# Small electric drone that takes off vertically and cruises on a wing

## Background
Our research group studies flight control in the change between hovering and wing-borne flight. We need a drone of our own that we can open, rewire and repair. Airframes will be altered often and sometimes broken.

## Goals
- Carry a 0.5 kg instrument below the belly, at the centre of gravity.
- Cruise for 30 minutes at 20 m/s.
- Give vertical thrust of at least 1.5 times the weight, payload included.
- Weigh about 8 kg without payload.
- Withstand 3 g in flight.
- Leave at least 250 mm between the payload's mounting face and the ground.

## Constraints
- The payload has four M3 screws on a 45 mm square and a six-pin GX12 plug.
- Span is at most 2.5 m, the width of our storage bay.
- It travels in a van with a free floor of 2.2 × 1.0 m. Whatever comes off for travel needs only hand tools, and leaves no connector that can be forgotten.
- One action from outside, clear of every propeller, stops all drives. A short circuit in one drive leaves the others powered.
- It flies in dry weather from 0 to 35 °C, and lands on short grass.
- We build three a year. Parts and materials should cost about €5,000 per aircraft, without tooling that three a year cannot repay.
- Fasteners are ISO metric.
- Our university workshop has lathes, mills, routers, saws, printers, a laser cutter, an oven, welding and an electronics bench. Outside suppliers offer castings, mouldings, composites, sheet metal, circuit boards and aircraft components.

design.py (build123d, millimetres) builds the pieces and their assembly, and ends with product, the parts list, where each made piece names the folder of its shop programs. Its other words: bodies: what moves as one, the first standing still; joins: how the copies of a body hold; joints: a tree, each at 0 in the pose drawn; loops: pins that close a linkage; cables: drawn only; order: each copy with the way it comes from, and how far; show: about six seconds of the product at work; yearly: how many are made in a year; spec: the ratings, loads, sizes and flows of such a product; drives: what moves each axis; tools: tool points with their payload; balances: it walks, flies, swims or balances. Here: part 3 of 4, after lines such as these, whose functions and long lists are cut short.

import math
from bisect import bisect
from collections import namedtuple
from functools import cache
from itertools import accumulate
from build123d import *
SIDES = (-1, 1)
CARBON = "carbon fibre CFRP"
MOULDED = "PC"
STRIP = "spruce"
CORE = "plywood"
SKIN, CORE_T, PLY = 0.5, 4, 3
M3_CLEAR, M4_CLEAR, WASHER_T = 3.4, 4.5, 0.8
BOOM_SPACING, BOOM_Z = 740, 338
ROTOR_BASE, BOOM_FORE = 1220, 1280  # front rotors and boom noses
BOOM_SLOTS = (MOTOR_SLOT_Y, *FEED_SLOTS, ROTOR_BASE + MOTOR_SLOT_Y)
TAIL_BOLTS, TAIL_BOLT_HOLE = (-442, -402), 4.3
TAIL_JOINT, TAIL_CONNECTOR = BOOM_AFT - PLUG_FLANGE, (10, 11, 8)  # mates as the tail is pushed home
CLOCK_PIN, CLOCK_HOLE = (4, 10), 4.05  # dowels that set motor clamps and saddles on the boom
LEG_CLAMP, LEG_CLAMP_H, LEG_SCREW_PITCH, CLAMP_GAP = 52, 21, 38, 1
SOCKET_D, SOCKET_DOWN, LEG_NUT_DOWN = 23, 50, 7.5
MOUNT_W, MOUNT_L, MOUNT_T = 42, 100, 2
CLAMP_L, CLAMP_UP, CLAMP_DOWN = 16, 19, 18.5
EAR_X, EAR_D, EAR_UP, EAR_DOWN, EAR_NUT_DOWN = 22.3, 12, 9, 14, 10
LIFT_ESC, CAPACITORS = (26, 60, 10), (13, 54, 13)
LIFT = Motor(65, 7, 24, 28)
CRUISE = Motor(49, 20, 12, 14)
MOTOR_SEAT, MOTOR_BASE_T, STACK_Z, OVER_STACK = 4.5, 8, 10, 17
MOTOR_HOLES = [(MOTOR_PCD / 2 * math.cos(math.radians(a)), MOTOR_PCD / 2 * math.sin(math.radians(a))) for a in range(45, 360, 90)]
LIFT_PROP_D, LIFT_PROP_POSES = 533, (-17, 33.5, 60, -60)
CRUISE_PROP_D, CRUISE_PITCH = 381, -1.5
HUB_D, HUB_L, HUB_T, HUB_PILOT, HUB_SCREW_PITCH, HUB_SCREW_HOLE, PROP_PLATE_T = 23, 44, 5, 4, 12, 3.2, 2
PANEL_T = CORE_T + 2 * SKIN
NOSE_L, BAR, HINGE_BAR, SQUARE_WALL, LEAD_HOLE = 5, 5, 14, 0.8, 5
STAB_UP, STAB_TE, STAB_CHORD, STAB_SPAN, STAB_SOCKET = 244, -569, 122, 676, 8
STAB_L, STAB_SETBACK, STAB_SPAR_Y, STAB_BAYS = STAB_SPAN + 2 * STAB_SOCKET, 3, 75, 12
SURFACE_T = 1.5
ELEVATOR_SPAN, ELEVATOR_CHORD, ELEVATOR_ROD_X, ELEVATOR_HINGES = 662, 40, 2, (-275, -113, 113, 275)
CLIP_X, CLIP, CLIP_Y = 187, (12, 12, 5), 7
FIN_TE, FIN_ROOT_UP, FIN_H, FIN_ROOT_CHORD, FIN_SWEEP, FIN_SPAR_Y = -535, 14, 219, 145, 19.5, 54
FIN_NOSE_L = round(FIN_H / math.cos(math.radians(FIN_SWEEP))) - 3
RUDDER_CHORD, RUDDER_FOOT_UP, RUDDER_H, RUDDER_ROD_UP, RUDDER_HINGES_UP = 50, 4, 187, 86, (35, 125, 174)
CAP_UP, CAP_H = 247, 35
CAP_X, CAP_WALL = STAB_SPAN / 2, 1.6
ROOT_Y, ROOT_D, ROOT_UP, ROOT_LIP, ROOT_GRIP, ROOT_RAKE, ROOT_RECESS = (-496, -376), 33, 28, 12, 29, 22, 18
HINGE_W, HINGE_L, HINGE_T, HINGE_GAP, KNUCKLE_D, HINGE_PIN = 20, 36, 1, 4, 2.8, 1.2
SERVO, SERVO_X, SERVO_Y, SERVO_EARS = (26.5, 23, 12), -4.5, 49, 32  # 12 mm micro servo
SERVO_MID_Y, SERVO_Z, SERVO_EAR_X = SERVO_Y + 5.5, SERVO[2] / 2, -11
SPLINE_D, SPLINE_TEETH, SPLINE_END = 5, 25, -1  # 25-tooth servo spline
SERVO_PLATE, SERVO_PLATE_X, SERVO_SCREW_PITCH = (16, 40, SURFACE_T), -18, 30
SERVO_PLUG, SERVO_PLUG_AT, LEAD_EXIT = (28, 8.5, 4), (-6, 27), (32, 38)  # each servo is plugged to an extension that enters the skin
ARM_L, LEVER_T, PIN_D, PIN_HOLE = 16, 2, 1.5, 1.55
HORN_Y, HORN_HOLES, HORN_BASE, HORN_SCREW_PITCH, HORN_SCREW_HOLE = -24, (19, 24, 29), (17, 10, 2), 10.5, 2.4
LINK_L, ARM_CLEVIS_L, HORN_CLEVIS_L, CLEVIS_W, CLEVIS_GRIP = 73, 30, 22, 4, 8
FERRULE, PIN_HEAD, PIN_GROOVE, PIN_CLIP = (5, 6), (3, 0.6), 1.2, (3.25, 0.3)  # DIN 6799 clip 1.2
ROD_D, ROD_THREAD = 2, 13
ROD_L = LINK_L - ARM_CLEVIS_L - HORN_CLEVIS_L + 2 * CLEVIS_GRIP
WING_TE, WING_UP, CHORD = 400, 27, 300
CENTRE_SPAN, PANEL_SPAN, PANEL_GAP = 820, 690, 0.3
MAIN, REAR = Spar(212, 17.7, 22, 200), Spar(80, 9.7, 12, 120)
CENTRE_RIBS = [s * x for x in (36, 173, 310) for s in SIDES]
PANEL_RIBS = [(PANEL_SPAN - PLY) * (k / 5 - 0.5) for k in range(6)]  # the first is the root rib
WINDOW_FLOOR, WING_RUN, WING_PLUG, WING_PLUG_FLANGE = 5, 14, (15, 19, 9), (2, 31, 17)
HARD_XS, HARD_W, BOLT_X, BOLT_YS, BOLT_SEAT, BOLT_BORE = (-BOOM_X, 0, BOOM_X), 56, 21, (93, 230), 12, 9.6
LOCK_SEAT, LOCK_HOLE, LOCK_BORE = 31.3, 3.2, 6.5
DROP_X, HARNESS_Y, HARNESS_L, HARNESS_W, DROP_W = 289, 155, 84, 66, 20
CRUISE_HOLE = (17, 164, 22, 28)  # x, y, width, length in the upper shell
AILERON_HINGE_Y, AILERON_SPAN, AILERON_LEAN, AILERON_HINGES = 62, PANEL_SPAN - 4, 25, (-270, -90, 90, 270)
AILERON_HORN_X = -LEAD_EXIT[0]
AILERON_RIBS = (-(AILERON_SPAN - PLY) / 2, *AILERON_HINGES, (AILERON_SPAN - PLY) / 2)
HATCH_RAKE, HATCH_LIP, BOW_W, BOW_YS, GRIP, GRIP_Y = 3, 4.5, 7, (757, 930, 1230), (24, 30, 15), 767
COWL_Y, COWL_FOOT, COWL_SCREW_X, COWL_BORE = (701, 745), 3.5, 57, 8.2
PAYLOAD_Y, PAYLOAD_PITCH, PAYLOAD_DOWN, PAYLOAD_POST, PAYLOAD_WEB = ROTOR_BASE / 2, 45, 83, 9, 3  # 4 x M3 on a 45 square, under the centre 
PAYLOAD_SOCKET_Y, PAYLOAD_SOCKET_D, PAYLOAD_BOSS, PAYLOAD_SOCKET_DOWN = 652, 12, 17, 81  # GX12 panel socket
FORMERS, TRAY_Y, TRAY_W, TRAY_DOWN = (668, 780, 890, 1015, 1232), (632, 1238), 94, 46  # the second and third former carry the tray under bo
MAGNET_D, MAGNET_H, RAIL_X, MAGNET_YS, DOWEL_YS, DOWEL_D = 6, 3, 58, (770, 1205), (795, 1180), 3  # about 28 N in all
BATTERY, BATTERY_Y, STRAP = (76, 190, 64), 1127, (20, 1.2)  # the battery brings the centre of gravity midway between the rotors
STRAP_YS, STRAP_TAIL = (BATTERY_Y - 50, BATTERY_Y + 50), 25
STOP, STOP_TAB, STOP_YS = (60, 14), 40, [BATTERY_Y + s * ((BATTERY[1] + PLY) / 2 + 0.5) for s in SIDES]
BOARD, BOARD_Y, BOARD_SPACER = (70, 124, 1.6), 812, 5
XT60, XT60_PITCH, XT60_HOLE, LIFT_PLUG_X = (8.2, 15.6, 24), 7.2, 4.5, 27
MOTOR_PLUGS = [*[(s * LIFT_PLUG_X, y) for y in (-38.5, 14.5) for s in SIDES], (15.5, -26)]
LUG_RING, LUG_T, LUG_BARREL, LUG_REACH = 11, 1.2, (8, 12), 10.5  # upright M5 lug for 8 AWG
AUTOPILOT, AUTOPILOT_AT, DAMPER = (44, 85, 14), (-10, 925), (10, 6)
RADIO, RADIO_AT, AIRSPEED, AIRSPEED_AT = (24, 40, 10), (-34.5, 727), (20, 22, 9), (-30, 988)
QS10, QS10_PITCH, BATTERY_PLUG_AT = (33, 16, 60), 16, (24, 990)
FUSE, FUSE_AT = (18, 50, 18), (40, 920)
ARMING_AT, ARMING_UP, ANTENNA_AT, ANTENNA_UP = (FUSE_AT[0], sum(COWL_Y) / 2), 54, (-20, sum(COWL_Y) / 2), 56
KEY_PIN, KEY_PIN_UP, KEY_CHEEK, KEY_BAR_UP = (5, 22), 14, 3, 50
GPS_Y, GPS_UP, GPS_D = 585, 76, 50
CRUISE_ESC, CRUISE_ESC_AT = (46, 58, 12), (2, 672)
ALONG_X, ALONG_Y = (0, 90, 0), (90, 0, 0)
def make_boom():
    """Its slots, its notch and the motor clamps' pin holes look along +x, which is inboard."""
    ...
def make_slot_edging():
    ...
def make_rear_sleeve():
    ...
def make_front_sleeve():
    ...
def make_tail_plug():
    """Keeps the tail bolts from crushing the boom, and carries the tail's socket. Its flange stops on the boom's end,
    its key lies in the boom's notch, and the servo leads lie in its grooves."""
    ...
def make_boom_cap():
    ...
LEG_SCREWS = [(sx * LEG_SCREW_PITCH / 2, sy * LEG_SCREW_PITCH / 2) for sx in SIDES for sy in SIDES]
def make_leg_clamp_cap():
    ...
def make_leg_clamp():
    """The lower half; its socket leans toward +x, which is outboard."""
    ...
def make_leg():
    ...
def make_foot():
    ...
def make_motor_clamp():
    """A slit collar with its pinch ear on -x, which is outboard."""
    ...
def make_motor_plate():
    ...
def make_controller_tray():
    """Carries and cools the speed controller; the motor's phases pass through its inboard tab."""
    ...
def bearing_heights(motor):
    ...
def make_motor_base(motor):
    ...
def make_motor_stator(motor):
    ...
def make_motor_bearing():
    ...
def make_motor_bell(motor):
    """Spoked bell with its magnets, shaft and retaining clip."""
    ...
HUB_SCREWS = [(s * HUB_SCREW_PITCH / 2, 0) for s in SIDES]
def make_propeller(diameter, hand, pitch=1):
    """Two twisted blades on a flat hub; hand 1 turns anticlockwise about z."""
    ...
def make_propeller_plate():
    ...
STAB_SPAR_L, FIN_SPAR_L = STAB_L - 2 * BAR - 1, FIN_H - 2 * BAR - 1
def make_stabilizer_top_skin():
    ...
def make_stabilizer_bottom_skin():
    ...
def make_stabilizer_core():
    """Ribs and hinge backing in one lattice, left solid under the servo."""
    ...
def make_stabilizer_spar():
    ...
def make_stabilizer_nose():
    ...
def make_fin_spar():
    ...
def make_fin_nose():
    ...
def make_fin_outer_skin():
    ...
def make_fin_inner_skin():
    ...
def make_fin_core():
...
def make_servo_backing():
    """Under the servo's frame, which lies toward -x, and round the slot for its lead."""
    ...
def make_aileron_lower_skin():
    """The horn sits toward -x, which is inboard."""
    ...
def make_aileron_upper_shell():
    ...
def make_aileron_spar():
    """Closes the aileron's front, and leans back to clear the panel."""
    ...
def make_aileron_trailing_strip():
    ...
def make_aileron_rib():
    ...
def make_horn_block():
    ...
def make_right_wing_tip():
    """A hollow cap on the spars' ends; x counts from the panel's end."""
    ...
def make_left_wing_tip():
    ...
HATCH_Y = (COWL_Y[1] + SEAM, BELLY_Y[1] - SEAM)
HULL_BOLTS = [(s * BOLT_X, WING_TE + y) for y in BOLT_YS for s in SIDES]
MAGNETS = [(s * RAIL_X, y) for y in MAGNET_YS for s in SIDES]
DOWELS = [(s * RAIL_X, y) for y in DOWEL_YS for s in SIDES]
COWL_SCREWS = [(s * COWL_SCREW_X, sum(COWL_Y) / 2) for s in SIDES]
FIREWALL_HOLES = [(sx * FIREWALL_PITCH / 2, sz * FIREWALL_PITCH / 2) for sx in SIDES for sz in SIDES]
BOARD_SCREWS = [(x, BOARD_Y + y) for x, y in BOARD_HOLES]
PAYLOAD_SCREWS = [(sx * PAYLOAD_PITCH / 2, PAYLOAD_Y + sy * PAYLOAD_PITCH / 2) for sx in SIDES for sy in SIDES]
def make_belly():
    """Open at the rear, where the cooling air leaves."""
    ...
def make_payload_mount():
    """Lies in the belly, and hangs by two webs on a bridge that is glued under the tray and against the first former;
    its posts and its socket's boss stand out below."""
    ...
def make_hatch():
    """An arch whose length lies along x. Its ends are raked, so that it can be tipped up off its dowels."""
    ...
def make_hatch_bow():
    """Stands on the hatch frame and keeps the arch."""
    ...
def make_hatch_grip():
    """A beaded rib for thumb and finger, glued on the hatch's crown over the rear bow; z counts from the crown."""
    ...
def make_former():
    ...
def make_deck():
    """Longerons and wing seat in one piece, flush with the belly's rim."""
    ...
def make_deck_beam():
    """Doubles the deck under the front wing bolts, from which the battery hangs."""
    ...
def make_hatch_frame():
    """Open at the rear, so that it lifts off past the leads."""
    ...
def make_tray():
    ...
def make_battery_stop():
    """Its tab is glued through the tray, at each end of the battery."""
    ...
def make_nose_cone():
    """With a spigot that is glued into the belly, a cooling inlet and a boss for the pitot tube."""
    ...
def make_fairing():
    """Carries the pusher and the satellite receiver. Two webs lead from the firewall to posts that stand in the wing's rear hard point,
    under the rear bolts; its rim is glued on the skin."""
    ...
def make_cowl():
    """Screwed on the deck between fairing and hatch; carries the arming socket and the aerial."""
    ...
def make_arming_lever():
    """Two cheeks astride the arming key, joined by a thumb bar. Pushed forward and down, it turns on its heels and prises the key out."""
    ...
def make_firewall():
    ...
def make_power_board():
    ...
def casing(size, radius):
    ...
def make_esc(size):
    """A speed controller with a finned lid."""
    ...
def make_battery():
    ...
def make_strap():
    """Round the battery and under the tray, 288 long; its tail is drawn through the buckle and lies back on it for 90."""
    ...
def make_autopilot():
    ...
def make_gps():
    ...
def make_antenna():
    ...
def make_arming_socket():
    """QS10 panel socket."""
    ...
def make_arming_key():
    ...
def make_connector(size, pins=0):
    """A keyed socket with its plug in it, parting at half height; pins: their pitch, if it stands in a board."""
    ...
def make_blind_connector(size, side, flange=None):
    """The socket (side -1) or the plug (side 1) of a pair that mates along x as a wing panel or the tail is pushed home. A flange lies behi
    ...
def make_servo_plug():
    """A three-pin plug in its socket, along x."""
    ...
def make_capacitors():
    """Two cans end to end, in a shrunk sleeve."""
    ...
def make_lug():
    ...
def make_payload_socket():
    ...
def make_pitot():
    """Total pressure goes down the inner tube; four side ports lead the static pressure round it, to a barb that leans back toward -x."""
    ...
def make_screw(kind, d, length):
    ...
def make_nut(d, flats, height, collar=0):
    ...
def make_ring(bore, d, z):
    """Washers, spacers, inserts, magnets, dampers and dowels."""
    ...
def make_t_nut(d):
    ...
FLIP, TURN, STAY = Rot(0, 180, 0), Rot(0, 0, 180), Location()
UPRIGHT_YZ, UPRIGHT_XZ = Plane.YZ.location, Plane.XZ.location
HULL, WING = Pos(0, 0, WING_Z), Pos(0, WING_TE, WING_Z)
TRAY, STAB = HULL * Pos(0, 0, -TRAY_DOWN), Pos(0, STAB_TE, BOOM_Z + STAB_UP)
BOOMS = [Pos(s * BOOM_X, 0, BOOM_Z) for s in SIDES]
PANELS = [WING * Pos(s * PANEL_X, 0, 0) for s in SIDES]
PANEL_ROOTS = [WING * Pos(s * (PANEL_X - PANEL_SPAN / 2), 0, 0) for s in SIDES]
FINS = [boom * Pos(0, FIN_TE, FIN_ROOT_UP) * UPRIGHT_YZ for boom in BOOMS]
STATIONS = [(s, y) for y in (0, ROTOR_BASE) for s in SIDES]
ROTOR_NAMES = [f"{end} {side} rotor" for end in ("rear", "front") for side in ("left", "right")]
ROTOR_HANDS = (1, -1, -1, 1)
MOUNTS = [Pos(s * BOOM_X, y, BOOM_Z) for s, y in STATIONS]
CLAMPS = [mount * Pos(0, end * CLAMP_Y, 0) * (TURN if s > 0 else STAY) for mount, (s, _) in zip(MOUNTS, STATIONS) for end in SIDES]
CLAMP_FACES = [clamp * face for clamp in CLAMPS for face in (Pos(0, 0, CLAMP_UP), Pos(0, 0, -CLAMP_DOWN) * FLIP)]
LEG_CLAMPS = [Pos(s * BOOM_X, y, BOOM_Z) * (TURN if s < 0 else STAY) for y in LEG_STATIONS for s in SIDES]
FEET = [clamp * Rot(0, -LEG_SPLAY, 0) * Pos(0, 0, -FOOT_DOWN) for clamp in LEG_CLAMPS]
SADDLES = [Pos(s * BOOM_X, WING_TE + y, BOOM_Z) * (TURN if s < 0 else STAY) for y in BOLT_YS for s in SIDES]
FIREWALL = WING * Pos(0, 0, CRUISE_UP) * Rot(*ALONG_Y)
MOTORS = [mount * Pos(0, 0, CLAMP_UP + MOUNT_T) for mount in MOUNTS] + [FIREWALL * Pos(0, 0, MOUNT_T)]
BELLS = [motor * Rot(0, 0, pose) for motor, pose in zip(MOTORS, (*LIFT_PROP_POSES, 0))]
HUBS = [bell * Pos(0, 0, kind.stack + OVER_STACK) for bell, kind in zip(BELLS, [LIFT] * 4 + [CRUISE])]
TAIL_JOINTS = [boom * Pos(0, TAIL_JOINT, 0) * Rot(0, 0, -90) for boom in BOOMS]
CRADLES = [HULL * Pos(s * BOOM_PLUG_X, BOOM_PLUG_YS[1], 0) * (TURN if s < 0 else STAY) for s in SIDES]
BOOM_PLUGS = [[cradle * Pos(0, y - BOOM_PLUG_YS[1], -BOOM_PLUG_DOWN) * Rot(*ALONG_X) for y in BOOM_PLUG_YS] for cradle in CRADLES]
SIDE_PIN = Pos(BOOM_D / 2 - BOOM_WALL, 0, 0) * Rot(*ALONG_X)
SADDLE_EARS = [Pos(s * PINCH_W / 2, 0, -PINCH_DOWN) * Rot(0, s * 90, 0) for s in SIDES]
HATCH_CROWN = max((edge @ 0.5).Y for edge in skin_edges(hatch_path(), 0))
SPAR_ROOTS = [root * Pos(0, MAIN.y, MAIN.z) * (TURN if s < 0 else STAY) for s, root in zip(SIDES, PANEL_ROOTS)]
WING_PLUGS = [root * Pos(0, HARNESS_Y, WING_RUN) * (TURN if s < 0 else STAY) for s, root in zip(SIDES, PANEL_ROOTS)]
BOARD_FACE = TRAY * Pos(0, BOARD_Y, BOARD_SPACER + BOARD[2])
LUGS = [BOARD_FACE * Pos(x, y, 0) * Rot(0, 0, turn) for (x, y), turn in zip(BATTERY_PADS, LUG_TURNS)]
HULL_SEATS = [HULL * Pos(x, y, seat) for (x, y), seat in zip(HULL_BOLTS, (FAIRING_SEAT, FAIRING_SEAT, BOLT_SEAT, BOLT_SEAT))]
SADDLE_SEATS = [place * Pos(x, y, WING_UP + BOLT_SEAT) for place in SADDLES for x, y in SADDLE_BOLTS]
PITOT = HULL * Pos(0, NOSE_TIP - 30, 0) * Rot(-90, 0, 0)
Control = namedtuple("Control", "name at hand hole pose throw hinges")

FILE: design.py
CONTROLS = [
    Control("elevator", STAB * Pos(ELEVATOR_ROD_X, -HINGE_GAP / 2, 0), 1, HORN_HOLES[0], 7, 25, [x - ELEVATOR_ROD_X for x in ELEVATOR_HINGES]),
    *[Control(f"{side} rudder", boom * Pos(s * PANEL_T / 2, FIN_TE - HINGE_GAP / 2, RUDDER_ROD_UP) * Rot(0, s * 90, 0), s, HORN_HOLES[2], pose, 25,
              [s * (RUDDER_ROD_UP - up) for up in RUDDER_HINGES_UP]) for s, side, boom, pose in zip(SIDES, ("left", "right"), BOOMS, (5, 24))],
    *[Control(f"{side} aileron", panel * Pos(s * AILERON_HORN_X, AILERON_HINGE_Y, 0) * FLIP, -s, HORN_HOLES[1], 0, 20,
              [-s * (x - AILERON_HORN_X) for x in AILERON_HINGES]) for s, side, panel in zip(SIDES, ("left", "right"), PANELS)],
]


def linkage(control, angle):
    """The servo arm's angle and the pushrod's, with the surface at this angle."""
    horn = Vector(0, HINGE_T / 2) + Vector(HORN_Y, control.hole - HINGE_T / 2).rotate(Axis.Z, angle)
    reach = horn - Vector(SERVO_Y, SERVO_Z)
    arm = math.degrees(math.atan2(reach.Y, reach.X) - math.acos((reach.length ** 2 + ARM_L ** 2 - LINK_L ** 2) / (2 * reach.length * ARM_L))) - 90
    rod = reach - Vector(0, ARM_L).rotate(Axis.Z, arm)
    return arm, math.degrees(math.atan2(rod.Y, rod.X))


HINGE_LINES = [c.at * Pos(0, 0, HINGE_T / 2) for c in CONTROLS]
SURFACES = [line * Rot(c.pose, 0, 0) * Pos(0, 0, -HINGE_T / 2) for c, line in zip(CONTROLS, HINGE_LINES)]
SHAFTS = [c.at * Pos(0, SERVO_Y, SERVO_Z) for c in CONTROLS]
ARMS = [shaft * Rot(linkage(c, c.pose)[0], 0, 0) * (TURN if c.hand < 0 else STAY) for c, shaft in zip(CONTROLS, SHAFTS)]
LINKS = [shaft * Rot(arm, 0, 0) * Pos(0, 0, ARM_L) * Rot(rod - arm, 0, 0) for c, shaft in zip(CONTROLS, SHAFTS) for arm, rod in [linkage(c, c.pose)]]
LINK_ENDS = [link * Pos(0, LINK_L, 0) * Rot(180, 0, 0) for link in LINKS]
PIN_HEADS = [end * Pos(c.hand * CLEVIS_W / 2, 0, 0) * Rot(0, c.hand * 90, 0) for c, *ends in zip(CONTROLS, LINKS, LINK_ENDS) for end in ends]
# The elevator servo's plug lies under the stabilizer, the others behind their frames
SERVO_PLUGS = [STAB * Pos(0, 20, -PANEL_T) * FLIP, *[c.at * Pos(c.hand * SERVO_PLUG_AT[0], SERVO_PLUG_AT[1], 0) for c in CONTROLS[1:]]]


def lying(thickness, face_up):
    """A flat piece between z = 0 and its thickness, either way up."""
    return STAY if face_up else Pos(0, 0, thickness) * FLIP


def point(place, *local):
    return (place * Pos(*local)).position if local else place.position


def direction(place, *local):
    return [round(v, 5) for v in point(place, *local) - place.position]


# ---------------------------------------------------------------- assembly

if __name__ == "__main__":
    boom, rear_sleeve, front_sleeve, tail_plug, boom_cap = make_boom(), make_rear_sleeve(), make_front_sleeve(), make_tail_plug(), make_boom_cap()
    leg_clamp, leg_clamp_cap, leg, foot = make_leg_clamp(), make_leg_clamp_cap(), make_leg(), make_foot()
    motor_clamp, motor_plate, controller_tray, lift_esc = make_motor_clamp(), make_motor_plate(), make_controller_tray(), make_esc(LIFT_ESC)
    lift_base, lift_stator, lift_bell, bearing = make_motor_base(LIFT), make_motor_stator(LIFT), make_motor_bell(LIFT), make_motor_bearing()
    ccw_propeller, cw_propeller, propeller_plate = make_propeller(LIFT_PROP_D, 1), make_propeller(LIFT_PROP_D, -1), make_propeller_plate()
    outer_skin, inner_skin, fin_core, fin_spar, fin_nose = make_fin_outer_skin(), make_fin_inner_skin(), make_fin_core(), make_fin_spar(), make_fin_nose()
    fin_root, rudder, lead_clip, fixed_leaf, moving_leaf = make_fin_root(), make_rudder(), make_lead_clip(), make_fixed_leaf(), make_moving_leaf()
    frame, mirrored_frame, servo_plate = make_servo_frame(), make_mirrored_servo_frame(), make_servo_plate()
    servo_case, servo_output, servo_arm, horn, nut_plate = make_servo_case(), make_servo_output(), make_servo_arm(), make_horn(), make_horn_nut_plate()
    arm_clevis, horn_clevis, pushrod = make_clevis(ARM_CLEVIS_L, collar=True), make_clevis(HORN_CLEVIS_L), make_pushrod()
    centre_rib, panel_rib, front_point, rear_point = make_centre_rib(), make_panel_rib(), make_front_hard_point(), make_rear_hard_point()
    panel_lower, panel_upper, main_spar, rear_spar = make_panel_lower_shell(), make_panel_upper_shell(), make_panel_main_spar(), make_panel_rear_spar()
    web, backing, saddle = make_hinge_web(), make_servo_backing(), make_wing_saddle()
    aileron_skin, aileron_shell, aileron_rib, horn_block = make_aileron_lower_skin(), make_aileron_upper_shell(), make_aileron_rib(), make_horn_block()
    former, strap, m3_t_nut, m4_t_nut, motor_plug = make_former(), make_strap(), make_t_nut(3), make_t_nut(4), make_connector(XT60, XT60_PITCH)
    wing_socket, wing_plug = (make_blind_connector(WING_PLUG, s, WING_PLUG_FLANGE) for s in SIDES)
    tail_socket, tail_connector = (make_blind_connector(TAIL_CONNECTOR, s) for s in SIDES)
    doubler, centre_root_rib, panel_root_rib, panel_nose = make_joiner_doubler(), make_centre_root_rib(), make_panel_root_rib(), make_panel_nose_strip()
    aileron_spar, aileron_strip, cradle, boom_plug = make_aileron_spar(), make_aileron_trailing_strip(), make_plug_cradle(), make_connector(XT60)
    bow, stop, lug, capacitors, servo_plug = make_hatch_bow(), make_battery_stop(), make_lug(), make_capacitors(), make_servo_plug()
    slot_edging, drop_edging = make_slot_edging(), make_edging(DROP_W, HARNESS_L, 5, (-0.5, 1.5))
    m2x6, m2x8, m2x16, tapping = make_screw("pan", 2, 6), make_screw("pan", 2, 8), make_screw("pan", 2, 16), make_screw("pan", 2.2, 9.5)
    m3x6, m3x8, m3x12, m3x25 = (make_screw("button", 3, length) for length in (6, 8, 12, 25))
    m3x30, m5x6 = make_screw("cap", 3, 30), make_screw("button", 5, 6)
    m4x20, m4x25, cap_m4x35 = (make_screw("cap", 4, length) for length in (20, 25, 35))
    m4x8, m4x35, sunk_m4x35 = make_screw("button", 4, 8), make_screw("button", 4, 35), make_screw("sunk", 4, 35)
    m2_nut, m3_nut, m4_nut = make_nut(2, 4, 1.6), make_nut(3, 5.5, 2.4, 1.6), make_nut(4, 7, 3.2, 1.8)
    m3_insert, m4_insert, long_insert = make_ring(3, 4, (-5, 0)), make_ring(4, 5, (-5, 0)), make_ring(4, 5, (-8, 0))
    washer, spacer = make_ring(4.3, 9, (0, WASHER_T)), make_ring(3.2, 6, (0, BOARD_SPACER))
    pin, clip, ferrule = make_clevis_pin(), make_pin_clip(), make_ring(CLEVIS_W - 0.2, FERRULE[0], (-FERRULE[1], 0))
    clock_pin, solder_nut = make_ring(0, CLOCK_PIN[0], (0, CLOCK_PIN[1])), make_ring(5, 9, (-3, 0))
    dowel, magnet, damper = make_ring(0, DOWEL_D, (0, 8)), make_ring(0, MAGNET_D, (0, MAGNET_H)), make_ring(0, DAMPER[0], (0, DAMPER[1]))

    assembly = Compound(children=[
        HULL * make_belly(),  # Belly-1
        *[HULL * Pos(0, y + CORE_T / 2, 0) * UPRIGHT_XZ * former for y in FORMERS],  # Former
        HULL * make_payload_mount(),  # Payload mount-1
        *[HULL * Pos(x, y, -PAYLOAD_DOWN) * FLIP * m3_insert for x, y in PAYLOAD_SCREWS],  # Payload insert
        HULL * Pos(0, PAYLOAD_SOCKET_Y, -PAYLOAD_SOCKET_DOWN) * make_payload_socket(),  # Payload socket-1
        TRAY * Pos(0, 0, -PLY) * make_tray(),  # Tray-1
        *[TRAY * Pos(0, y + PLY / 2, 0) * UPRIGHT_XZ * stop for y in STOP_YS],  # Battery stop
        HULL * Pos(0, 0, -CORE_T) * make_deck(),  # Deck-1
        HULL * Pos(0, 0, -2 * CORE_T) * make_deck_beam(),  # Deck beam-1
        *[HULL * Pos(x, y, -CORE_T) * m4_t_nut for x, y in HULL_BOLTS + COWL_SCREWS],  # T-nut
        *[HULL * Pos(x, y, z) * magnet for z in (-MAGNET_H, 0) for x, y in MAGNETS],  # Magnet
        HULL * make_nose_cone(),  # Nose cone-1
        PITOT * make_pitot(),  # Pitot tube-1
        HULL * Pos(0, sum(HATCH_Y) / 2, 0) * Rot(0, 0, 90) * make_hatch(),  # Hatch-1
        HULL * make_hatch_frame(),  # Hatch frame-1
        *[HULL * Pos(0, y + PLY / 2, 0) * UPRIGHT_XZ * bow for y in BOW_YS],  # Hatch bow
        HULL * Pos(0, GRIP_Y, HATCH_CROWN) * make_hatch_grip(),  # Hatch grip-1
        *[HULL * Pos(x, y, -CORE_T) * dowel for x, y in DOWELS],  # Hatch dowel
        TRAY * Pos(0, BOARD_Y, BOARD_SPACER) * make_power_board(),  # Power board-1
        *[TRAY * Pos(x, y, 0) * spacer for x, y in BOARD_SCREWS],  # Board spacer
        *[TRAY * Pos(x, y, BOARD_SPACER + BOARD[2]) * m3x12 for x, y in BOARD_SCREWS],  # Board screw
        *[TRAY * Pos(x, y, -PLY) * m3_t_nut for x, y in BOARD_SCREWS],  # Board nut
        *[BOARD_FACE * Pos(x, y, 0) * motor_plug for x, y in MOTOR_PLUGS],  # Motor plug
        *[place * Pos(0, 0, -BOARD[2]) * solder_nut for place in LUGS],  # Terminal nut
        *[place * lug for place in LUGS],  # Cable lug
        *[place * Pos(0, 0, LUG_T) * m5x6 for place in LUGS],  # Terminal screw
        *[TRAY * Pos(*AUTOPILOT_AT, 0) * Pos(sx * 15, sy * 34, 0) * damper for sx in SIDES for sy in SIDES],  # Damper
        TRAY * Pos(*AUTOPILOT_AT, DAMPER[1]) * make_autopilot(),  # Autopilot-1
        TRAY * Pos(*RADIO_AT, 0) * casing(RADIO, 2),  # Radio-1
        TRAY * Pos(*AIRSPEED_AT, 0) * casing(AIRSPEED, 2),  # Airspeed sensor-1
        TRAY * Pos(*BATTERY_PLUG_AT, 0) * make_connector(QS10),  # Battery plug-1
        TRAY * Pos(*FUSE_AT, 0) * casing(FUSE, 3),  # Main fuse-1
        TRAY * Pos(0, BATTERY_Y, 0) * make_battery(),  # Battery-1
        *[TRAY * Pos(0, y, 0) * strap for y in STRAP_YS],  # Battery strap
        HULL * make_fairing(),  # Fairing-1
        HULL * Pos(0, GPS_Y, GPS_UP) * make_gps(),  # Satellite receiver-1
        HULL * make_cowl(),  # Cowl-1
        *[HULL * Pos(x, y, COWL_FOOT) * m4x8 for x, y in COWL_SCREWS],  # Cowl screw
        HULL * Pos(*ANTENNA_AT, ANTENNA_UP) * make_antenna(),  # Aerial-1
        HULL * Pos(*ARMING_AT, ARMING_UP) * make_arming_socket(),  # Arming socket-1
        HULL * Pos(*ARMING_AT, ARMING_UP) * make_arming_key(),  # Arming key-1
        HULL * Pos(*ARMING_AT, ARMING_UP + KEY_PIN_UP) * make_arming_lever(),  # Arming lever-1
        HULL * Pos(*ARMING_AT, ARMING_UP + KEY_PIN_UP) * Pos(-KEY_PIN[1] / 2, 0, 0) * Rot(*ALONG_X) * make_ring(0, KEY_PIN[0], (0, KEY_PIN[1])),  # Lever pin-1
        TRAY * Pos(*CRUISE_ESC_AT, 0) * make_esc(CRUISE_ESC),  # Cruise controller-1
        FIREWALL * make_firewall(),  # Firewall-1
        *[FIREWALL * Pos(x, y, 0) * m3_insert for x, y in FIREWALL_HOLES],  # Firewall insert
        *[FIREWALL * Pos(x, y, MOUNT_T) * m3x8 for x, y in FIREWALL_HOLES],  # Firewall screw

        WING * make_centre_lower_shell(),  # Centre lower shell-1
        WING * make_centre_upper_shell(),  # Centre upper shell-1
        WING * make_centre_nose_strip(),  # Centre nose strip-1
        WING * make_centre_trailing_strip(),  # Centre trailing strip-1
        WING * Pos(0, MAIN.y, MAIN.z) * make_centre_main_spar(),  # Centre main spar-1

        WING * Pos(0, REAR.y, REAR.z) * make_centre_rear_spar(),  # Centre rear spar-1
        *[WING * Pos(x - PLY / 2, 0, 0) * UPRIGHT_YZ * centre_rib for x in CENTRE_RIBS],  # Centre rib
        *[WING * Pos(s * (CENTRE_SPAN - PLY) / 2 - PLY / 2, 0, 0) * UPRIGHT_YZ * centre_root_rib for s in SIDES],  # Centre root rib
        *[WING * Pos(x, 0, 0) * front_point for x in HARD_XS],  # Front hard point
        *[WING * Pos(x, 0, 0) * rear_point for x in HARD_XS],  # Rear hard point
        *[WING * Pos(x, y, RIB_INSET) * FLIP * m3_insert for x, y in LOCK_SCREWS],  # Lock insert
        *[WING * Pos(x, y, LOCK_SEAT) * m3x30 for x, y in LOCK_SCREWS],  # Lock screw
        *[seat * washer for seat in HULL_SEATS + SADDLE_SEATS],  # Bolt washer
        *[seat * Pos(0, 0, WASHER_T) * cap_m4x35 for seat in HULL_SEATS[:2]],  # Fairing bolt
        *[seat * Pos(0, 0, WASHER_T) * m4x20 for seat in HULL_SEATS[2:]],  # Wing bolt
        *[panel * panel_lower for panel in PANELS],  # Panel lower shell
        *[panel * panel_upper for panel in PANELS],  # Panel upper shell
        *[panel * panel_nose for panel in PANELS],  # Panel nose strip
        *[root * main_spar for root in SPAR_ROOTS],  # Panel main spar
        *[root * doubler for root in SPAR_ROOTS],  # Joiner doubler
        *[place * Pos(-PANEL_GAP, 0, 0) * wing_socket for place in WING_PLUGS],  # Wing socket
        *[place * wing_plug for place in WING_PLUGS],  # Wing plug
        WING * Pos(0, HARNESS_Y, 0) * make_edging(HARNESS_W, HARNESS_L, 5, (-0.5, 1.5)),  # Harness edging-1
        *[WING * Pos(s * DROP_X, HARNESS_Y, 0) * drop_edging for s in SIDES],  # Drop edging
        *[place * cradle for place in CRADLES],  # Plug cradle
        *[place * boom_plug for places in BOOM_PLUGS for place in places[::2]],  # Boom power plug
        *[places[1] * boom_plug for places in BOOM_PLUGS],  # Boom signal plug
        WING * Pos(*CRUISE_HOLE[:2], 0) * make_edging(*CRUISE_HOLE[2:], 4, (30, 36)),  # Phase edging-1
        *[root * Pos(0, REAR.y, REAR.z) * (TURN if s < 0 else STAY) * rear_spar for s, root in zip(SIDES, PANEL_ROOTS)],  # Panel rear spar
        *[panel * Pos(s * x - PLY / 2, 0, 0) * UPRIGHT_YZ * panel_rib for s, panel in zip(SIDES, PANELS) for x in PANEL_RIBS[1:]],  # Panel rib
        *[panel * Pos(s * PANEL_RIBS[0] - PLY / 2, 0, 0) * UPRIGHT_YZ * panel_root_rib for s, panel in zip(SIDES, PANELS)],  # Panel root rib
        *[panel * web for panel in PANELS],  # Hinge web
        *[panel * Pos(0, 0, SKIN) * lying(PLY, s > 0) * backing for s, panel in zip(SIDES, PANELS)],  # Servo backing
        PANELS[0] * Pos(-PANEL_SPAN / 2, 0, 0) * make_left_wing_tip(),  # Left wing tip-1
        PANELS[1] * Pos(PANEL_SPAN / 2, 0, 0) * make_right_wing_tip(),  # Right wing tip-1
        *[panel * lying(SKIN, s > 0) * aileron_skin for s, panel in zip(SIDES, PANELS)],  # Aileron lower skin
        *[panel * aileron_shell for panel in PANELS],  # Aileron upper shell
        *[panel * aileron_spar for panel in PANELS],  # Aileron spar
        *[panel * aileron_strip for panel in PANELS],  # Aileron trailing strip
        *[panel * Pos(x - PLY / 2, 0, 0) * UPRIGHT_YZ * aileron_rib for panel in PANELS for x in AILERON_RIBS],  # Aileron rib
        *[panel * Pos(s * AILERON_HORN_X, 0, 0) * horn_block for s, panel in zip(SIDES, PANELS)],  # Horn block

        *[place * (FLIP if s > 0 else STAY) * boom for s, place in zip(SIDES, BOOMS)],  # Boom
        *[place * Rot(0, 0, 90) * rear_sleeve for place in BOOMS],  # Rear sleeve
        *[place * Rot(0, 0, 90) * front_sleeve for place in BOOMS],  # Front sleeve
        *[place * (FLIP if s > 0 else STAY) * tail_plug for s, place in zip(SIDES, BOOMS)],  # Tail plug
        *[place * tail_socket for place in TAIL_JOINTS],  # Tail socket
        *[place * tail_connector for place in TAIL_JOINTS],  # Tail connector
        *[place * Pos(0, y, 0) * (FLIP if s > 0 else STAY) * slot_edging for s, place in zip(SIDES, BOOMS) for y in BOOM_SLOTS],  # Slot edging
        *[place * Pos(0, BOOM_FORE, 0) * Rot(-90, 0, 0) * boom_cap for place in BOOMS],  # Boom cap
        *[place * saddle for place in SADDLES],  # Wing saddle
        *[seat * Pos(0, 0, WASHER_T) * m4x20 for seat in SADDLE_SEATS],  # Saddle bolt
        *[place * ear * washer for place in SADDLES for ear in SADDLE_EARS],  # Saddle washer
        *[place * SADDLE_EARS[1] * Pos(0, 0, WASHER_T) * m4x25 for place in SADDLES],  # Saddle screw
        *[place * SADDLE_EARS[0] * Pos(0, 0, WASHER_T) * m4_nut for place in SADDLES],  # Saddle nut
        *[place * side * SIDE_PIN * clock_pin for place in SADDLES for side in (TURN, STAY)],  # Saddle pin
        *[place * Pos(x, y, WING_UP) * long_insert for place in SADDLES for x, y in SADDLE_BOLTS],  # Saddle insert
        *[place * leg_clamp for place in LEG_CLAMPS],  # Leg clamp
        *[place * leg_clamp_cap for place in LEG_CLAMPS],  # Leg clamp cap
        *[place * Pos(x, y, LEG_CLAMP_H) * sunk_m4x35 for place in LEG_CLAMPS for x, y in LEG_SCREWS],  # Leg clamp screw
        *[place * Pos(x, y, -LEG_NUT_DOWN) * FLIP * Rot(0, 0, 30) * m4_nut for place in LEG_CLAMPS for x, y in LEG_SCREWS],  # Leg clamp nut
        *[place * Rot(0, -90, 0) * leg for place in FEET],  # Leg
        *[place * foot for place in FEET],  # Foot
        *[place * motor_clamp for place in CLAMPS],  # Motor clamp
        *[place * SIDE_PIN * clock_pin for place in CLAMPS],  # Clamp pin
        *[place * Pos(-EAR_X, 0, EAR_UP) * m3x25 for place in CLAMPS],  # Pinch screw
        *[place * Pos(-EAR_X, 0, -EAR_NUT_DOWN) * FLIP * Rot(0, 0, 30) * m3_nut for place in CLAMPS],  # Pinch nut
        *[place * m4_insert for place in CLAMP_FACES],  # Clamp insert
        *[place * Pos(0, 0, MOUNT_T) * washer for place in CLAMP_FACES],  # Mount washer
        *[place * Pos(0, 0, MOUNT_T + WASHER_T) * m4x8 for place in CLAMP_FACES],  # Mount screw
        *[place * Pos(0, 0, CLAMP_UP) * motor_plate for place in MOUNTS],  # Motor plate
        *[place * Pos(0, 0, -CLAMP_DOWN - MOUNT_T) * lying(MOUNT_T, s < 0) * controller_tray for place, (s, _) in zip(MOUNTS, STATIONS)],  # Controller tray
        *[place * Pos(0, 0, -CLAMP_DOWN - MOUNT_T) * FLIP * lift_esc for place in MOUNTS],  # Lift controller
        *[place * Pos(s * (LIFT_ESC[0] + CAPACITORS[0]) / 2, 0, -CLAMP_DOWN - MOUNT_T) * FLIP * capacitors for place, (s, _) in zip(MOUNTS, STATIONS)],  # Capacitor pack

        *[place * lift_base for place in MOTORS[:4]],  # Lift motor base
        *[place * lift_stator for place in MOTORS[:4]],  # Lift stator
        *[place * Pos(0, 0, z) * bearing for place in MOTORS[:4] for z in bearing_heights(LIFT)],  # Lift bearing
        *[place * lift_bell for place in BELLS[:4]],  # Lift bell
        MOTORS[4] * make_motor_base(CRUISE),  # Cruise motor base-1
        MOTORS[4] * make_motor_stator(CRUISE),  # Cruise stator-1
        *[MOTORS[4] * Pos(0, 0, z) * bearing for z in bearing_heights(CRUISE)],  # Cruise bearing
        BELLS[4] * make_motor_bell(CRUISE),  # Cruise bell-1
        *[place * Pos(x, y, -MOUNT_T) * FLIP * m3x6 for place in MOTORS for x, y in MOTOR_HOLES],  # Motor screw
        *[hub * ccw_propeller for hub, hand in zip(HUBS, ROTOR_HANDS) if hand > 0],  # Anticlockwise propeller
        *[hub * cw_propeller for hub, hand in zip(HUBS, ROTOR_HANDS) if hand < 0],  # Clockwise propeller
        HUBS[4] * make_propeller(CRUISE_PROP_D, 1, CRUISE_PITCH),  # Pusher propeller-1
        *[hub * Pos(0, 0, HUB_T) * propeller_plate for hub in HUBS],  # Propeller plate
        *[hub * Pos(x, y, HUB_T + PROP_PLATE_T) * m3x12 for hub in HUBS for x, y in HUB_SCREWS],  # Propeller screw

        STAB * Pos(0, 0, -SKIN) * make_stabilizer_top_skin(),  # Stabilizer top skin-1
        STAB * Pos(0, 0, -SKIN - CORE_T) * make_stabilizer_core(),  # Stabilizer core-1
        STAB * Pos(0, 0, -PANEL_T) * make_stabilizer_bottom_skin(),  # Stabilizer bottom skin-1
        STAB * Pos(-STAB_SPAR_L / 2, STAB_SPAR_Y, -PANEL_T / 2) * make_stabilizer_spar(),  # Stabilizer spar-1
        STAB * Pos(-STAB_L / 2, STAB_CHORD - NOSE_L, -PANEL_T / 2) * make_stabilizer_nose(),  # Stabilizer nose-1
        *[STAB * Pos(s * CLIP_X, CLIP_Y, -PANEL_T) * lead_clip for s in SIDES],  # Lead clip
        Pos(-CAP_X, 0, BOOM_Z + CAP_UP) * make_left_corner_cap(),  # Left corner cap-1
        Pos(CAP_X, 0, BOOM_Z + CAP_UP) * make_right_corner_cap(),  # Right corner cap-1
        *[fin * Pos(0, 0, s * (CORE_T + SKIN) / 2 - SKIN / 2) * outer_skin for s, fin in zip(SIDES, FINS)],  # Fin outer skin
        *[fin * Pos(0, 0, -s * (CORE_T + SKIN) / 2 - SKIN / 2) * inner_skin for s, fin in zip(SIDES, FINS)],  # Fin inner skin
        *[fin * Pos(0, 0, -CORE_T / 2) * fin_core for fin in FINS],  # Fin core
        *[fin * Pos(FIN_SPAR_Y, (FIN_H - FIN_SPAR_L) / 2, 0) * Rot(0, 0, 90) * fin_spar for fin in FINS],  # Fin spar
        *[fin * Pos(FIN_ROOT_CHORD, 0, 0) * Rot(0, 0, FIN_SWEEP - 90) * Pos(-FIN_NOSE_L, 0, 0) * fin_nose for fin in FINS],  # Fin nose
        *[place * fin_root for place in BOOMS],  # Fin root
        *[place * Pos(-s * ROOT_GRIP / 2, y, 0) * Rot(0, -s * 90, 0) * m4x35 for s, place in zip(SIDES, BOOMS) for y in TAIL_BOLTS],  # Tail bolt
        *[place * Pos(s * ROOT_GRIP / 2, y, 0) * Rot(0, s * 90, 0) * m4_nut for s, place in zip(SIDES, BOOMS) for y in TAIL_BOLTS],  # Tail nut
        SURFACES[0] * Pos(0, 0, -SURFACE_T) * make_elevator(),  # Elevator-1
        *[place * Pos(0, 0, -SURFACE_T) * lying(SURFACE_T, s > 0) * rudder for s, place in zip(SIDES, SURFACES[1:3])],  # Rudder

        *[line * Pos(x, 0, 0) * fixed_leaf for c, line in zip(CONTROLS, HINGE_LINES) for x in c.hinges],  # Fixed leaf
        *[line * Pos(x, 0, 0) * Rot(c.pose, 0, 0) * moving_leaf for c, line in zip(CONTROLS, HINGE_LINES) for x in c.hinges],  # Moving leaf
        *[c.at * frame for c in CONTROLS if c.hand > 0],  # Servo frame
        *[c.at * mirrored_frame for c in CONTROLS if c.hand < 0],  # Mirrored servo frame
        *[c.at * Pos(c.hand * SERVO_PLATE_X, SERVO_MID_Y, SERVO[2]) * servo_plate for c in CONTROLS],  # Servo plate
        *[c.at * Pos(c.hand * x, y, SERVO[2] + SERVO_PLATE[2]) * tapping for c in CONTROLS for x, y in SERVO_SCREWS],  # Plate screw
        *[shaft * (FLIP if c.hand < 0 else STAY) * servo_case for c, shaft in zip(CONTROLS, SHAFTS)],  # Servo case
        *[arm * servo_output for arm in ARMS],  # Servo output
        *[place * servo_plug for place in SERVO_PLUGS],  # Servo plug
        *[arm * servo_arm for arm in ARMS],  # Servo arm
        *[arm * Pos(LEVER_T / 2, 0, 0) * Rot(*ALONG_X) * m2x6 for arm in ARMS],  # Arm screw
        *[place * horn for place in SURFACES],  # Horn
        *[place * Pos(0, 0, -SURFACE_T) * nut_plate for place in SURFACES[:3]],  # Horn nut plate
        *[SURFACES[0] * Pos(x, y, HORN_BASE[2]) * m2x8 for x, y in horn_screws()],  # Elevator horn screw
        *[place * Pos(x, y, HORN_BASE[2]) * m2x16 for place in SURFACES[1:3] for x, y in horn_screws()],  # Rudder horn screw
        *[place * Pos(x, y, HORN_BASE[2]) * tapping for place in SURFACES[3:] for x, y in horn_screws()],  # Aileron horn screw
        *[link * arm_clevis for link in LINKS],  # Arm clevis
        *[end * horn_clevis for end in LINK_ENDS],  # Horn clevis
        *[end * Pos(0, HORN_CLEVIS_L, 0) * Rot(-90, 0, 0) * ferrule for end in LINK_ENDS],  # Clevis ferrule
        *[link * Pos(0, ARM_CLEVIS_L - CLEVIS_GRIP, 0) * Rot(-90, 0, 0) * pushrod for link in LINKS],  # Pushrod
        *[end * Pos(0, y, 0) * Rot(-90, 0, 0) * m2_nut for ends in zip(LINKS, LINK_ENDS) for end, y in zip(ends, (ARM_CLEVIS_L, HORN_CLEVIS_L))],  # Rod nut
        *[head * pin for head in PIN_HEADS],  # Clevis pin
        *[head * Pos(0, 0, -CLEVIS_W - 0.07) * clip for head in PIN_HEADS],  # Pin clip
    ])


# ---------------------------------------------------------------- pieces

TWILL, MATT, BLACK, BRIGHT = "#3b3c3f plastic", "#303032 plastic", "black plastic", "stainless steel"
ANODISED = "black anodised"


def made(material, finish, *names):
    return {name: {"folder": name.lower().replace(" ", "_"), "material": material, "finish": finish} for name in names}


def bought(what, material, finish, grams, threads=None):
    return {"bought": what, "material": material, "finish": finish, "grams": grams, **({"threads": threads} if threads else {})}


def thread(d, start, end, male=False):
    return {"male": male, "d": d, "pitch": {2: 0.4, 3: 0.5, 4: 0.7, 5: 0.8}[d], "from": list(start), "to": list(end)}


def motor_parts(prefix, what, motor, grams):
    top = motor.stack + OVER_STACK
    return {
        f"{prefix} motor base": bought(what, "aluminium 6061-T6", ANODISED, grams[0], [thread(3, (x, y, 0), (x, y, MOTOR_SEAT)) for x, y in MOTOR_HOLES]),
        f"{prefix} stator": bought(what, "copper", "copper", grams[1]),
        f"{prefix} bearing": bought(what, "bearing steel 100Cr6", "steel", 4),
        f"{prefix} bell": bought(what, "aluminium 6061-T6", ANODISED, grams[2], [thread(3, (x, y, top), (x, y, top - 5.4)) for x, y in HUB_SCREWS]),
    }


def clevis_thread(length):
    return [thread(2, (0, length, 0), (0, length - CLEVIS_GRIP - 1.5, 0))]


SERVO_NAME, HINGE_NAME = "digital servo 23 x 12 x 26.5, 6 V 1.2 A, 0.69 N m, metal gears 300:1, potentiometer", "pinned nylon hinge 20 x 36"
CLEVIS_NAME = "nylon clevis M2 with steel ferrule"
PIECES = {
    **made(CARBON, TWILL, "Stabilizer top skin", "Stabilizer bottom skin", "Stabilizer spar", "Stabilizer nose", "Elevator", "Fin outer skin", "Fin inner skin",
           "Fin spar", "Fin nose", "Rudder", "Servo plate", "Centre lower shell", "Centre upper shell", "Panel lower shell", "Panel upper shell",
           "Aileron lower skin", "Aileron upper shell"),
    **made(CARBON, MATT, "Boom", "Rear sleeve", "Front sleeve", "Leg", "Centre main spar", "Centre rear spar", "Panel main spar", "Panel rear spar", "Joiner doubler"),
    **made(MOULDED, TWILL, "Belly", "Hatch", "Centre nose strip", "Panel nose strip"),
    **made(CORE, "plywood", "Former", "Tray", "Deck", "Deck beam", "Hatch frame", "Hatch bow", "Battery stop", "Centre rib", "Centre root rib", "Panel rib",
           "Panel root rib", "Servo backing"),
    **made(CORE, "black paint", "Stabilizer core", "Fin core", "Aileron rib"),
    **made(STRIP, "black paint", "Hinge web", "Aileron spar"),
    **made(STRIP, STRIP, "Centre trailing strip", "Aileron trailing strip"),
    **made("PA12", MATT, "Left corner cap", "Right corner cap", "Fin root", "Lead clip", "Tail plug", "Leg clamp", "Leg clamp cap", "Motor clamp", "Servo frame",
           "Mirrored servo frame", "Front hard point", "Rear hard point", "Wing saddle", "Horn block", "Left wing tip", "Right wing tip", "Nose cone", "Fairing", "Cowl",
           "Hatch grip", "Payload mount", "Plug cradle"),
    **made("aluminium 6061-T6", ANODISED, "Motor plate", "Controller tray", "Firewall", "Propeller plate"),
    "Pushrod": {**made("stainless steel 304", BRIGHT, "Pushrod")["Pushrod"],
                "threads": [thread(2, (0, 0, 0), (0, 0, ROD_THREAD), True), thread(2, (0, 0, ROD_L), (0, 0, ROD_L - ROD_THREAD), True)]},
    **made("FR4", "green", "Power board"),
    **made("PA12", "red plastic", "Arming lever"),
    **motor_parts("Lift", "outrunner motor 6007, 320 rpm/V, 24N28P, 22.2 V 40 A", LIFT, (30, 88, 54)),
    **motor_parts("Cruise", "outrunner motor 4120, 400 rpm/V, 12N14P, 22.2 V 55 A", CRUISE, (28, 130, 84)),
    "Anticlockwise propeller": bought("carbon propeller 21 x 6.3 CCW", CARBON, TWILL, 42),
    "Clockwise propeller": bought("carbon propeller 21 x 6.3 CW", CARBON, TWILL, 42),
    "Pusher propeller": bought("carbon propeller 15 x 8 pusher", CARBON, TWILL, 30),
    "Lift controller": bought("brushless speed controller 22.2 V 60 A", "aluminium 6061-T6", ANODISED, 40),
    "Cruise controller": bought("brushless speed controller 22.2 V 80 A", "aluminium 6061-T6", ANODISED, 65),
    "Capacitor pack": bought("capacitor pack 2 x 1000 uF 35 V, low ESR, with leads", "PVC", BLACK, 11),
    "Servo plug": bought("3-pin servo plug and locking socket, 2.54 pitch", "PA6", BLACK, 1.5),
    "Servo case": bought(SERVO_NAME, "aluminium 6061-T6", "dark grey paint", 18),
    "Servo output": bought(SERVO_NAME, "steel C45", "brass", 2, [thread(2, (SPLINE_END, 0, 0), (SPLINE_END - 5.5, 0, 0))]),
    "Servo arm": bought("servo arm 16 mm, 25-tooth spline", "PA6-GF30", BLACK, 0.4),
    "Fixed leaf": bought(HINGE_NAME, "PA6", "#444547 plastic", 0.6),
    "Moving leaf": bought(HINGE_NAME, "PA6", "#444547 plastic", 0.5),
    "Horn": bought("control horn 31 mm", "PA6", BLACK, 1),
    "Horn nut plate": bought("nut plate M2 for control horn", "PA6", BLACK, 0.4, [thread(2, (x, y, 0), (x, y, -4)) for x, y in horn_screws()]),
    "Arm clevis": bought("steel clevis M2", "stainless steel 304", BRIGHT, 2, clevis_thread(ARM_CLEVIS_L)),
    "Horn clevis": bought(CLEVIS_NAME, "PA6", BLACK, 0.3, clevis_thread(HORN_CLEVIS_L)),
    "Clevis ferrule": bought(CLEVIS_NAME, "stainless steel 304", BRIGHT, 0.4),
    "Clevis pin": bought("headed clevis pin 1.5 x 5, grooved", "stainless steel 304", BRIGHT, 0.1),
    "Pin clip": bought("E-clip 1.2, DIN 6799", "stainless spring steel 301", BRIGHT, 0.02),
    "Foot": bought("rubber ferrule for 14 mm tube", "rubber", "#b4b4b0 rubber", 8),
    "Boom cap": bought("soft tube plug 25", "TPE", "black rubber", 3),
    "T-nut": bought("pronged T-nut M4", "mild steel S235", "zinc steel", 1.5, [thread(4, (0, 0, -1), (0, 0, CORE_T - 0.2))]),
    "Board nut": bought("pronged T-nut M3", "mild steel S235", "zinc steel", 0.7, [thread(3, (0, 0, -1), (0, 0, PLY - 0.2))]),
    **{f"{place} edging": bought(f"rubber edging strip, {length} long", "rubber EPDM", "black rubber", grams)
       for place, length, grams in (("Slot", 75, 0.2), ("Harness", 290, 0.7), ("Drop", 200, 0.4), ("Phase", 95, 0.6))},
    "Board spacer": bought("nylon spacer 6 x 3.2 x 5", "PA6", "white plastic", 0.1),
    "Damper": bought("self-adhesive gel damper 10 x 6", "silicone", "blue rubber", 0.5),
    "Battery": bought("lithium polymer battery 6S 22.2 V 16 Ah 15C, with protection and thermistor", "PVC", "#25364a plastic", 1900),
    "Battery strap": bought("hook-and-loop strap 20 x 400 with buckle", "fabric", "red fabric", 9),
    "Battery plug": bought("QS10 connector 180 A, 300 A peak, plug and angled socket", "PA6", BLACK, 54),
    "Main fuse": bought("MIDI fuse 175 A 32 V in its covered holder", "PA6", BLACK, 30),
    "Arming socket": bought("QS10 panel socket 180 A, 300 A peak", "PA6", BLACK, 23),
    "Arming key": bought("QS10-S anti-spark loop key 180 A, 300 A peak", "PA6", "red plastic", 29),
    "Motor plug": bought("XT60 connector 60 A, board socket and plug", "PA6", "yellow plastic", 7),
    "Cable lug": bought("upright crimp lug M5 for 8 AWG", "copper", "copper", 3.5),
    "Terminal nut": bought("solder nut M5, tinned", "brass C360", "brass", 1.1, [thread(5, (0, 0, 0), (0, 0, -3))]),
    "Boom power plug": bought("XT60 connector 60 A, plug and socket", "PA6", "yellow plastic", 7),
    "Boom signal plug": bought("12-pin latching connector, plug and socket", "PA6", BLACK, 3),
    "Payload socket": bought("GX12 panel socket, 6-pin, 5 A", "zinc", "chrome", 4),
    "Wing socket": bought("6-pin wing socket with flange", "PA6", "green plastic", 3),
    "Wing plug": bought("6-pin wing plug with flange", "PA6", "green plastic", 3),
    "Tail socket": bought("6-pin blind-mating socket", "PA6", BLACK, 1),
    "Tail connector": bought("6-pin blind-mating plug", "PA6", BLACK, 1),
    "Autopilot": bought("autopilot 5 V 2.5 W with gyroscopes, accelerometers, barometer and two servo rails", "ABS", "dark grey plastic", 60),
    "Radio": bought("radio modem 868 MHz, 5 V 1 W", "ABS", BLACK, 18),
    "Aerial": bought("whip aerial 868 MHz", "TPE", BLACK, 8),
    "Airspeed sensor": bought("differential pressure sensor 5 V", "ABS", BLACK, 6),
    "Pitot tube": bought("pitot-static tube 4 x 100", "aluminium 6061-T6", "aluminium", 4),
    "Satellite receiver": bought("satellite receiver 5 V with compass and safety switch", "ABS", BLACK, 32),
    # Screws that run in a tapped hole or an insert carry a locking patch, which their names leave out
    **{name: {"bought": size, "finish": BRIGHT} for name, size in {
        "Leg clamp screw": "ISO10642 M4x35", "Mount screw": "ISO7380 M4x8", "Mount washer": "ISO7089 M4", "Rod nut": "ISO4032 M2", "Terminal screw": "ISO7380 M5x6",
        "Bolt washer": "ISO7089 M4", "Saddle washer": "ISO7089 M4", "Saddle pin": "ISO2338 4x10", "Clamp pin": "ISO2338 4x10",
        "Hatch dowel": "ISO2338 3x8", "Lever pin": "ISO2338 5x22", "Leg clamp nut": "ISO10511 M4", "Tail nut": "ISO10511 M4", "Pinch nut": "ISO10511 M3",
        "Saddle nut": "ISO10511 M4", "Board screw": "ISO7380 M3x12"}.items()},
    **{name: {"bought": size, "finish": "blackened steel"} for name, size in {
        "Tail bolt": "ISO7380 M4x35", "Saddle bolt": "ISO4762 M4x20", "Saddle screw": "ISO4762 M4x25", "Wing bolt": "ISO4762 M4x20", "Fairing bolt": "ISO4762 M4x35",
        "Lock screw": "ISO4762 M3x30", "Pinch screw": "ISO7380 M3x25",
        "Motor screw": "ISO7380 M3x6", "Firewall screw": "ISO7380 M3x8", "Propeller screw": "ISO7380 M3x12", "Cowl screw": "ISO7380 M4x8", "Arm screw": "ISO7045 M2x6",
        "Elevator horn screw": "ISO7045 M2x8", "Rudder horn screw": "ISO7045 M2x16",
        "Plate screw": "TAPPING 2.2x9.5", "Aileron horn screw": "TAPPING 2.2x9.5"}.items()},
    "Clamp insert": {"bought": "INSERT M4x5"}, "Saddle insert": {"bought": "INSERT M4x8"}, "Firewall insert": {"bought": "INSERT M3x5"}, "Lock insert": {"bought": "INSERT M3x5"},
    "Payload insert": {"bought": "INSERT M3x5"}, "Magnet": {"bought": "MAGNET 6x3"},
}


# ---------------------------------------------------------------- bodies, joints and joins

def one(name, k=0):
    return f"{name}-{k + 1}"


def several(name, count, k=0):
    """The k-th set of so many copies."""
    return [one(name, k * count + i) for i in range(count)]


def joined(how, names, *others):
    return [[name, other, how] for name in ([names] if isinstance(names, str) else names) for other in others]


def hinge(name, on, moves, place, axis=(1, 0, 0), travel=None):
    return {"name": name, "type": "hinge", "on": on, "moves": moves, "at": list(point(place)), "axis": direction(place, *axis),
            **({"range": [round(v, 1) for v in travel]} if travel else {})}


PROPELLERS = ["Anticlockwise propeller-1", "Clockwise propeller-1", "Clockwise propeller-2", "Anticlockwise propeller-2", "Pusher propeller-1"]
MOTOR_UNITS = [[one(f"{kind} motor base", k), one(f"{kind} stator", k), *several(f"{kind} bearing", 2, k), one(f"{kind} bell", k)]
               for kind, k in [("Lift", k) for k in range(4)] + [("Cruise", 0)]]
SERVO_FRAMES = ["Servo frame-1", "Mirrored servo frame-1", "Servo frame-2", "Servo frame-3", "Mirrored servo frame-2"]
FIXED_SKINS = ["Stabilizer top skin-1", *several("Fin outer skin", 2), *several("Panel lower shell", 2)]
MOVING_SKINS = ["Elevator-1", *several("Rudder", 2), *several("Aileron lower skin", 2)]
HORN_SCREWS = [several("Elevator horn screw", 2), *[several(f"{surface} horn screw", 2, k) for surface in ("Rudder", "Aileron") for k in range(2)]]
AILERON_RIB_SETS = [[*several("Aileron rib", len(AILERON_RIBS), k), one("Horn block", k)] for k in range(2)]
AILERON_STRIPS = [[one("Aileron spar", k), one("Aileron trailing strip", k)] for k in range(2)]
PANEL_FRAMES = [[one("Panel root rib", k), *several("Panel rib", len(PANEL_RIBS) - 1, k)] for k in range(2)]
BOOM_PLUG_SETS = [[*several("Boom power plug", 2, k), one("Boom signal plug", k)] for k in range(2)]
HINGE_NUMBERS = [range(last - len(c.hinges), last) for c, last in zip(CONTROLS, accumulate(len(c.hinges) for c in CONTROLS))]

bodies, joints, loops, drives, joins = {"frame": []}, [], [], [], []
for k, name in enumerate([*ROTOR_NAMES, "pusher"]):
    bodies[name] = [MOTOR_UNITS[k][-1], PROPELLERS[k], one("Propeller plate", k), *several("Propeller screw", 2, k)]
    joints.append(hinge(name, "frame", name, MOTORS[k], (0, 0, 1)))
    rated, peak, rpm = (0.9, 1.15, 5400) if k < 4 else (0.9, 1.25, 7500)
    drives.append({"joint": name, "by": [MOTOR_UNITS[k][1], MOTOR_UNITS[k][-1]], "rated": rated, "peak": peak, "speed": 6 * rpm})
for k, c in enumerate(CONTROLS):
    fixed, moving = ([one(leaf, n) for n in HINGE_NUMBERS[k]] for leaf in ("Fixed leaf", "Moving leaf"))
    fittings = [one("Horn nut plate", k)] if k < 3 else [one("Aileron upper shell", k - 3), *AILERON_RIB_SETS[k - 3], *AILERON_STRIPS[k - 3]]
    bodies[c.name] = [MOVING_SKINS[k], one("Horn", k), *HORN_SCREWS[k], *moving, *fittings]
    bodies[f"{c.name} arm"] = [one(name, k) for name in ("Servo output", "Servo arm", "Arm screw")]
    bodies[f"{c.name} link"] = [one(name, k) for name in ("Pushrod", "Arm clevis", "Horn clevis", "Clevis ferrule")]
    bodies[f"{c.name} link"] += [copy for name in ("Rod nut", "Clevis pin", "Pin clip") for copy in several(name, 2, k)]
    joints += [hinge(f"{c.name} servo", "frame", f"{c.name} arm", SHAFTS[k], travel=[linkage(c, s * c.throw)[0] - linkage(c, c.pose)[0] for s in SIDES]),
               hinge(f"{c.name} link", f"{c.name} arm", f"{c.name} link", LINKS[k]),
               hinge(c.name, "frame", c.name, HINGE_LINES[k], travel=[s * c.throw - c.pose for s in SIDES])]
    loops.append({"between": [f"{c.name} link", c.name], "at": list(point(LINK_ENDS[k])), "axis": direction(c.at, 1, 0, 0)})
    drives.append({"joint": f"{c.name} servo", "by": [one("Servo case", k), one("Servo output", k)], "rated": 0.35, "peak": 0.69, "speed": 460})
    joins += joined("glue", [*fixed, SERVO_FRAMES[k]], FIXED_SKINS[k]) + joined("glue", moving, MOVING_SKINS[k])
    joins += [[clip, pin, "snap"] for clip, pin in zip(several("Pin clip", 2, k), several("Clevis pin", 2, k))]
    joins += joined("glue", one("Servo plug", k), FIXED_SKINS[k] if k else "Stabilizer bottom skin-1")  # its socket is taped down; the plug pulls out

CENTRE_FRAME = several("Centre rib", len(CENTRE_RIBS)) + several("Centre root rib", 2)
DECK_MAGNETS, HATCH_MAGNETS = (several("Magnet", len(MAGNETS), k) for k in range(2))
joins += [
    *joined("glue", [*several("Former", len(FORMERS)), "Deck-1", "Nose cone-1"], "Belly-1"),
    *joined("glue", several("Former", len(FORMERS)), "Tray-1", "Deck-1"),
    *joined("glue", "Payload mount-1", "Belly-1", "Former-1", "Tray-1", "Payload socket-1"),
    *joined("press", several("Payload insert", 4), "Payload mount-1"),
    *joined("glue", several("Battery stop", 2), "Tray-1"),
    *joined("solder", several("Terminal nut", 2), "Power board-1"),
    *joined("glue", several("Hatch bow", len(BOW_YS)), "Hatch frame-1", "Hatch-1"),
    *joined("glue", "Hatch grip-1", "Hatch-1"),
    *joined("press", several("T-nut", 6), "Deck-1"),
    *joined("press", several("Board nut", 4), "Tray-1"),
    *joined("solder", several("Motor plug", 5), "Power board-1"),  # by their sockets; the plugs pull out
    *joined("glue", [*DECK_MAGNETS, "Deck beam-1"], "Deck-1"),
    *joined("glue", [*HATCH_MAGNETS, *several("Hatch dowel", len(DOWELS)), "Hatch-1"], "Hatch frame-1"),
    *[[a, b, "magnet"] for a, b in zip(DECK_MAGNETS, HATCH_MAGNETS)],
    *joined("glue", "Pitot tube-1", "Nose cone-1"),
    *joined("glue", several("Damper", 4), "Tray-1", "Autopilot-1"),  # self-adhesive, and peeled off for a change
    *joined("glue", ["Radio-1", "Airspeed sensor-1", "Cruise controller-1"], "Tray-1"),  # on hook-and-loop tape
    *joined("glue", ["Battery plug-1", "Main fuse-1"], "Tray-1"),  # only socket and holder are glued; plug and fuse come out
    *joined("tie", several("Battery strap", 2), "Battery-1", "Tray-1"),  # closed by their hooks and loops
    *joined("glue", "Satellite receiver-1", "Fairing-1"),  # on foam tape
    *joined("glue", ["Aerial-1", "Arming socket-1"], "Cowl-1"),
    *joined("press", "Arming key-1", "Arming socket-1"),  # held by its sprung contacts, and prised out by its lever
    *joined("press", "Lever pin-1", "Arming lever-1"),  # the pin turns in the key
    *joined("press", several("Firewall insert", 4), "Fairing-1"),
    *joined("glue", ["Fairing-1", "Phase edging-1"], "Centre upper shell-1"),
    *joined("glue", ["Harness edging-1", *several("Drop edging", 2), *several("Plug cradle", 2)], "Centre lower shell-1"),
    *joined("glue", CENTRE_FRAME, "Centre main spar-1", "Centre rear spar-1", "Centre lower shell-1", "Centre upper shell-1", "Centre nose strip-1"),
    *joined("glue", ["Centre nose strip-1", "Centre trailing strip-1"], "Centre lower shell-1", "Centre upper shell-1"),
    *joined("glue", several("Front hard point", 3), "Centre main spar-1", "Centre lower shell-1", "Centre upper shell-1"),
    *joined("glue", several("Rear hard point", 3), "Centre rear spar-1", "Centre lower shell-1", "Centre upper shell-1"),
    *joined("glue", ["Stabilizer core-1", "Stabilizer spar-1"], "Stabilizer top skin-1", "Stabilizer bottom skin-1"),
    *joined("glue", "Stabilizer nose-1", "Stabilizer core-1"),
    *joined("glue", several("Lead clip", 2), "Stabilizer bottom skin-1"),
]
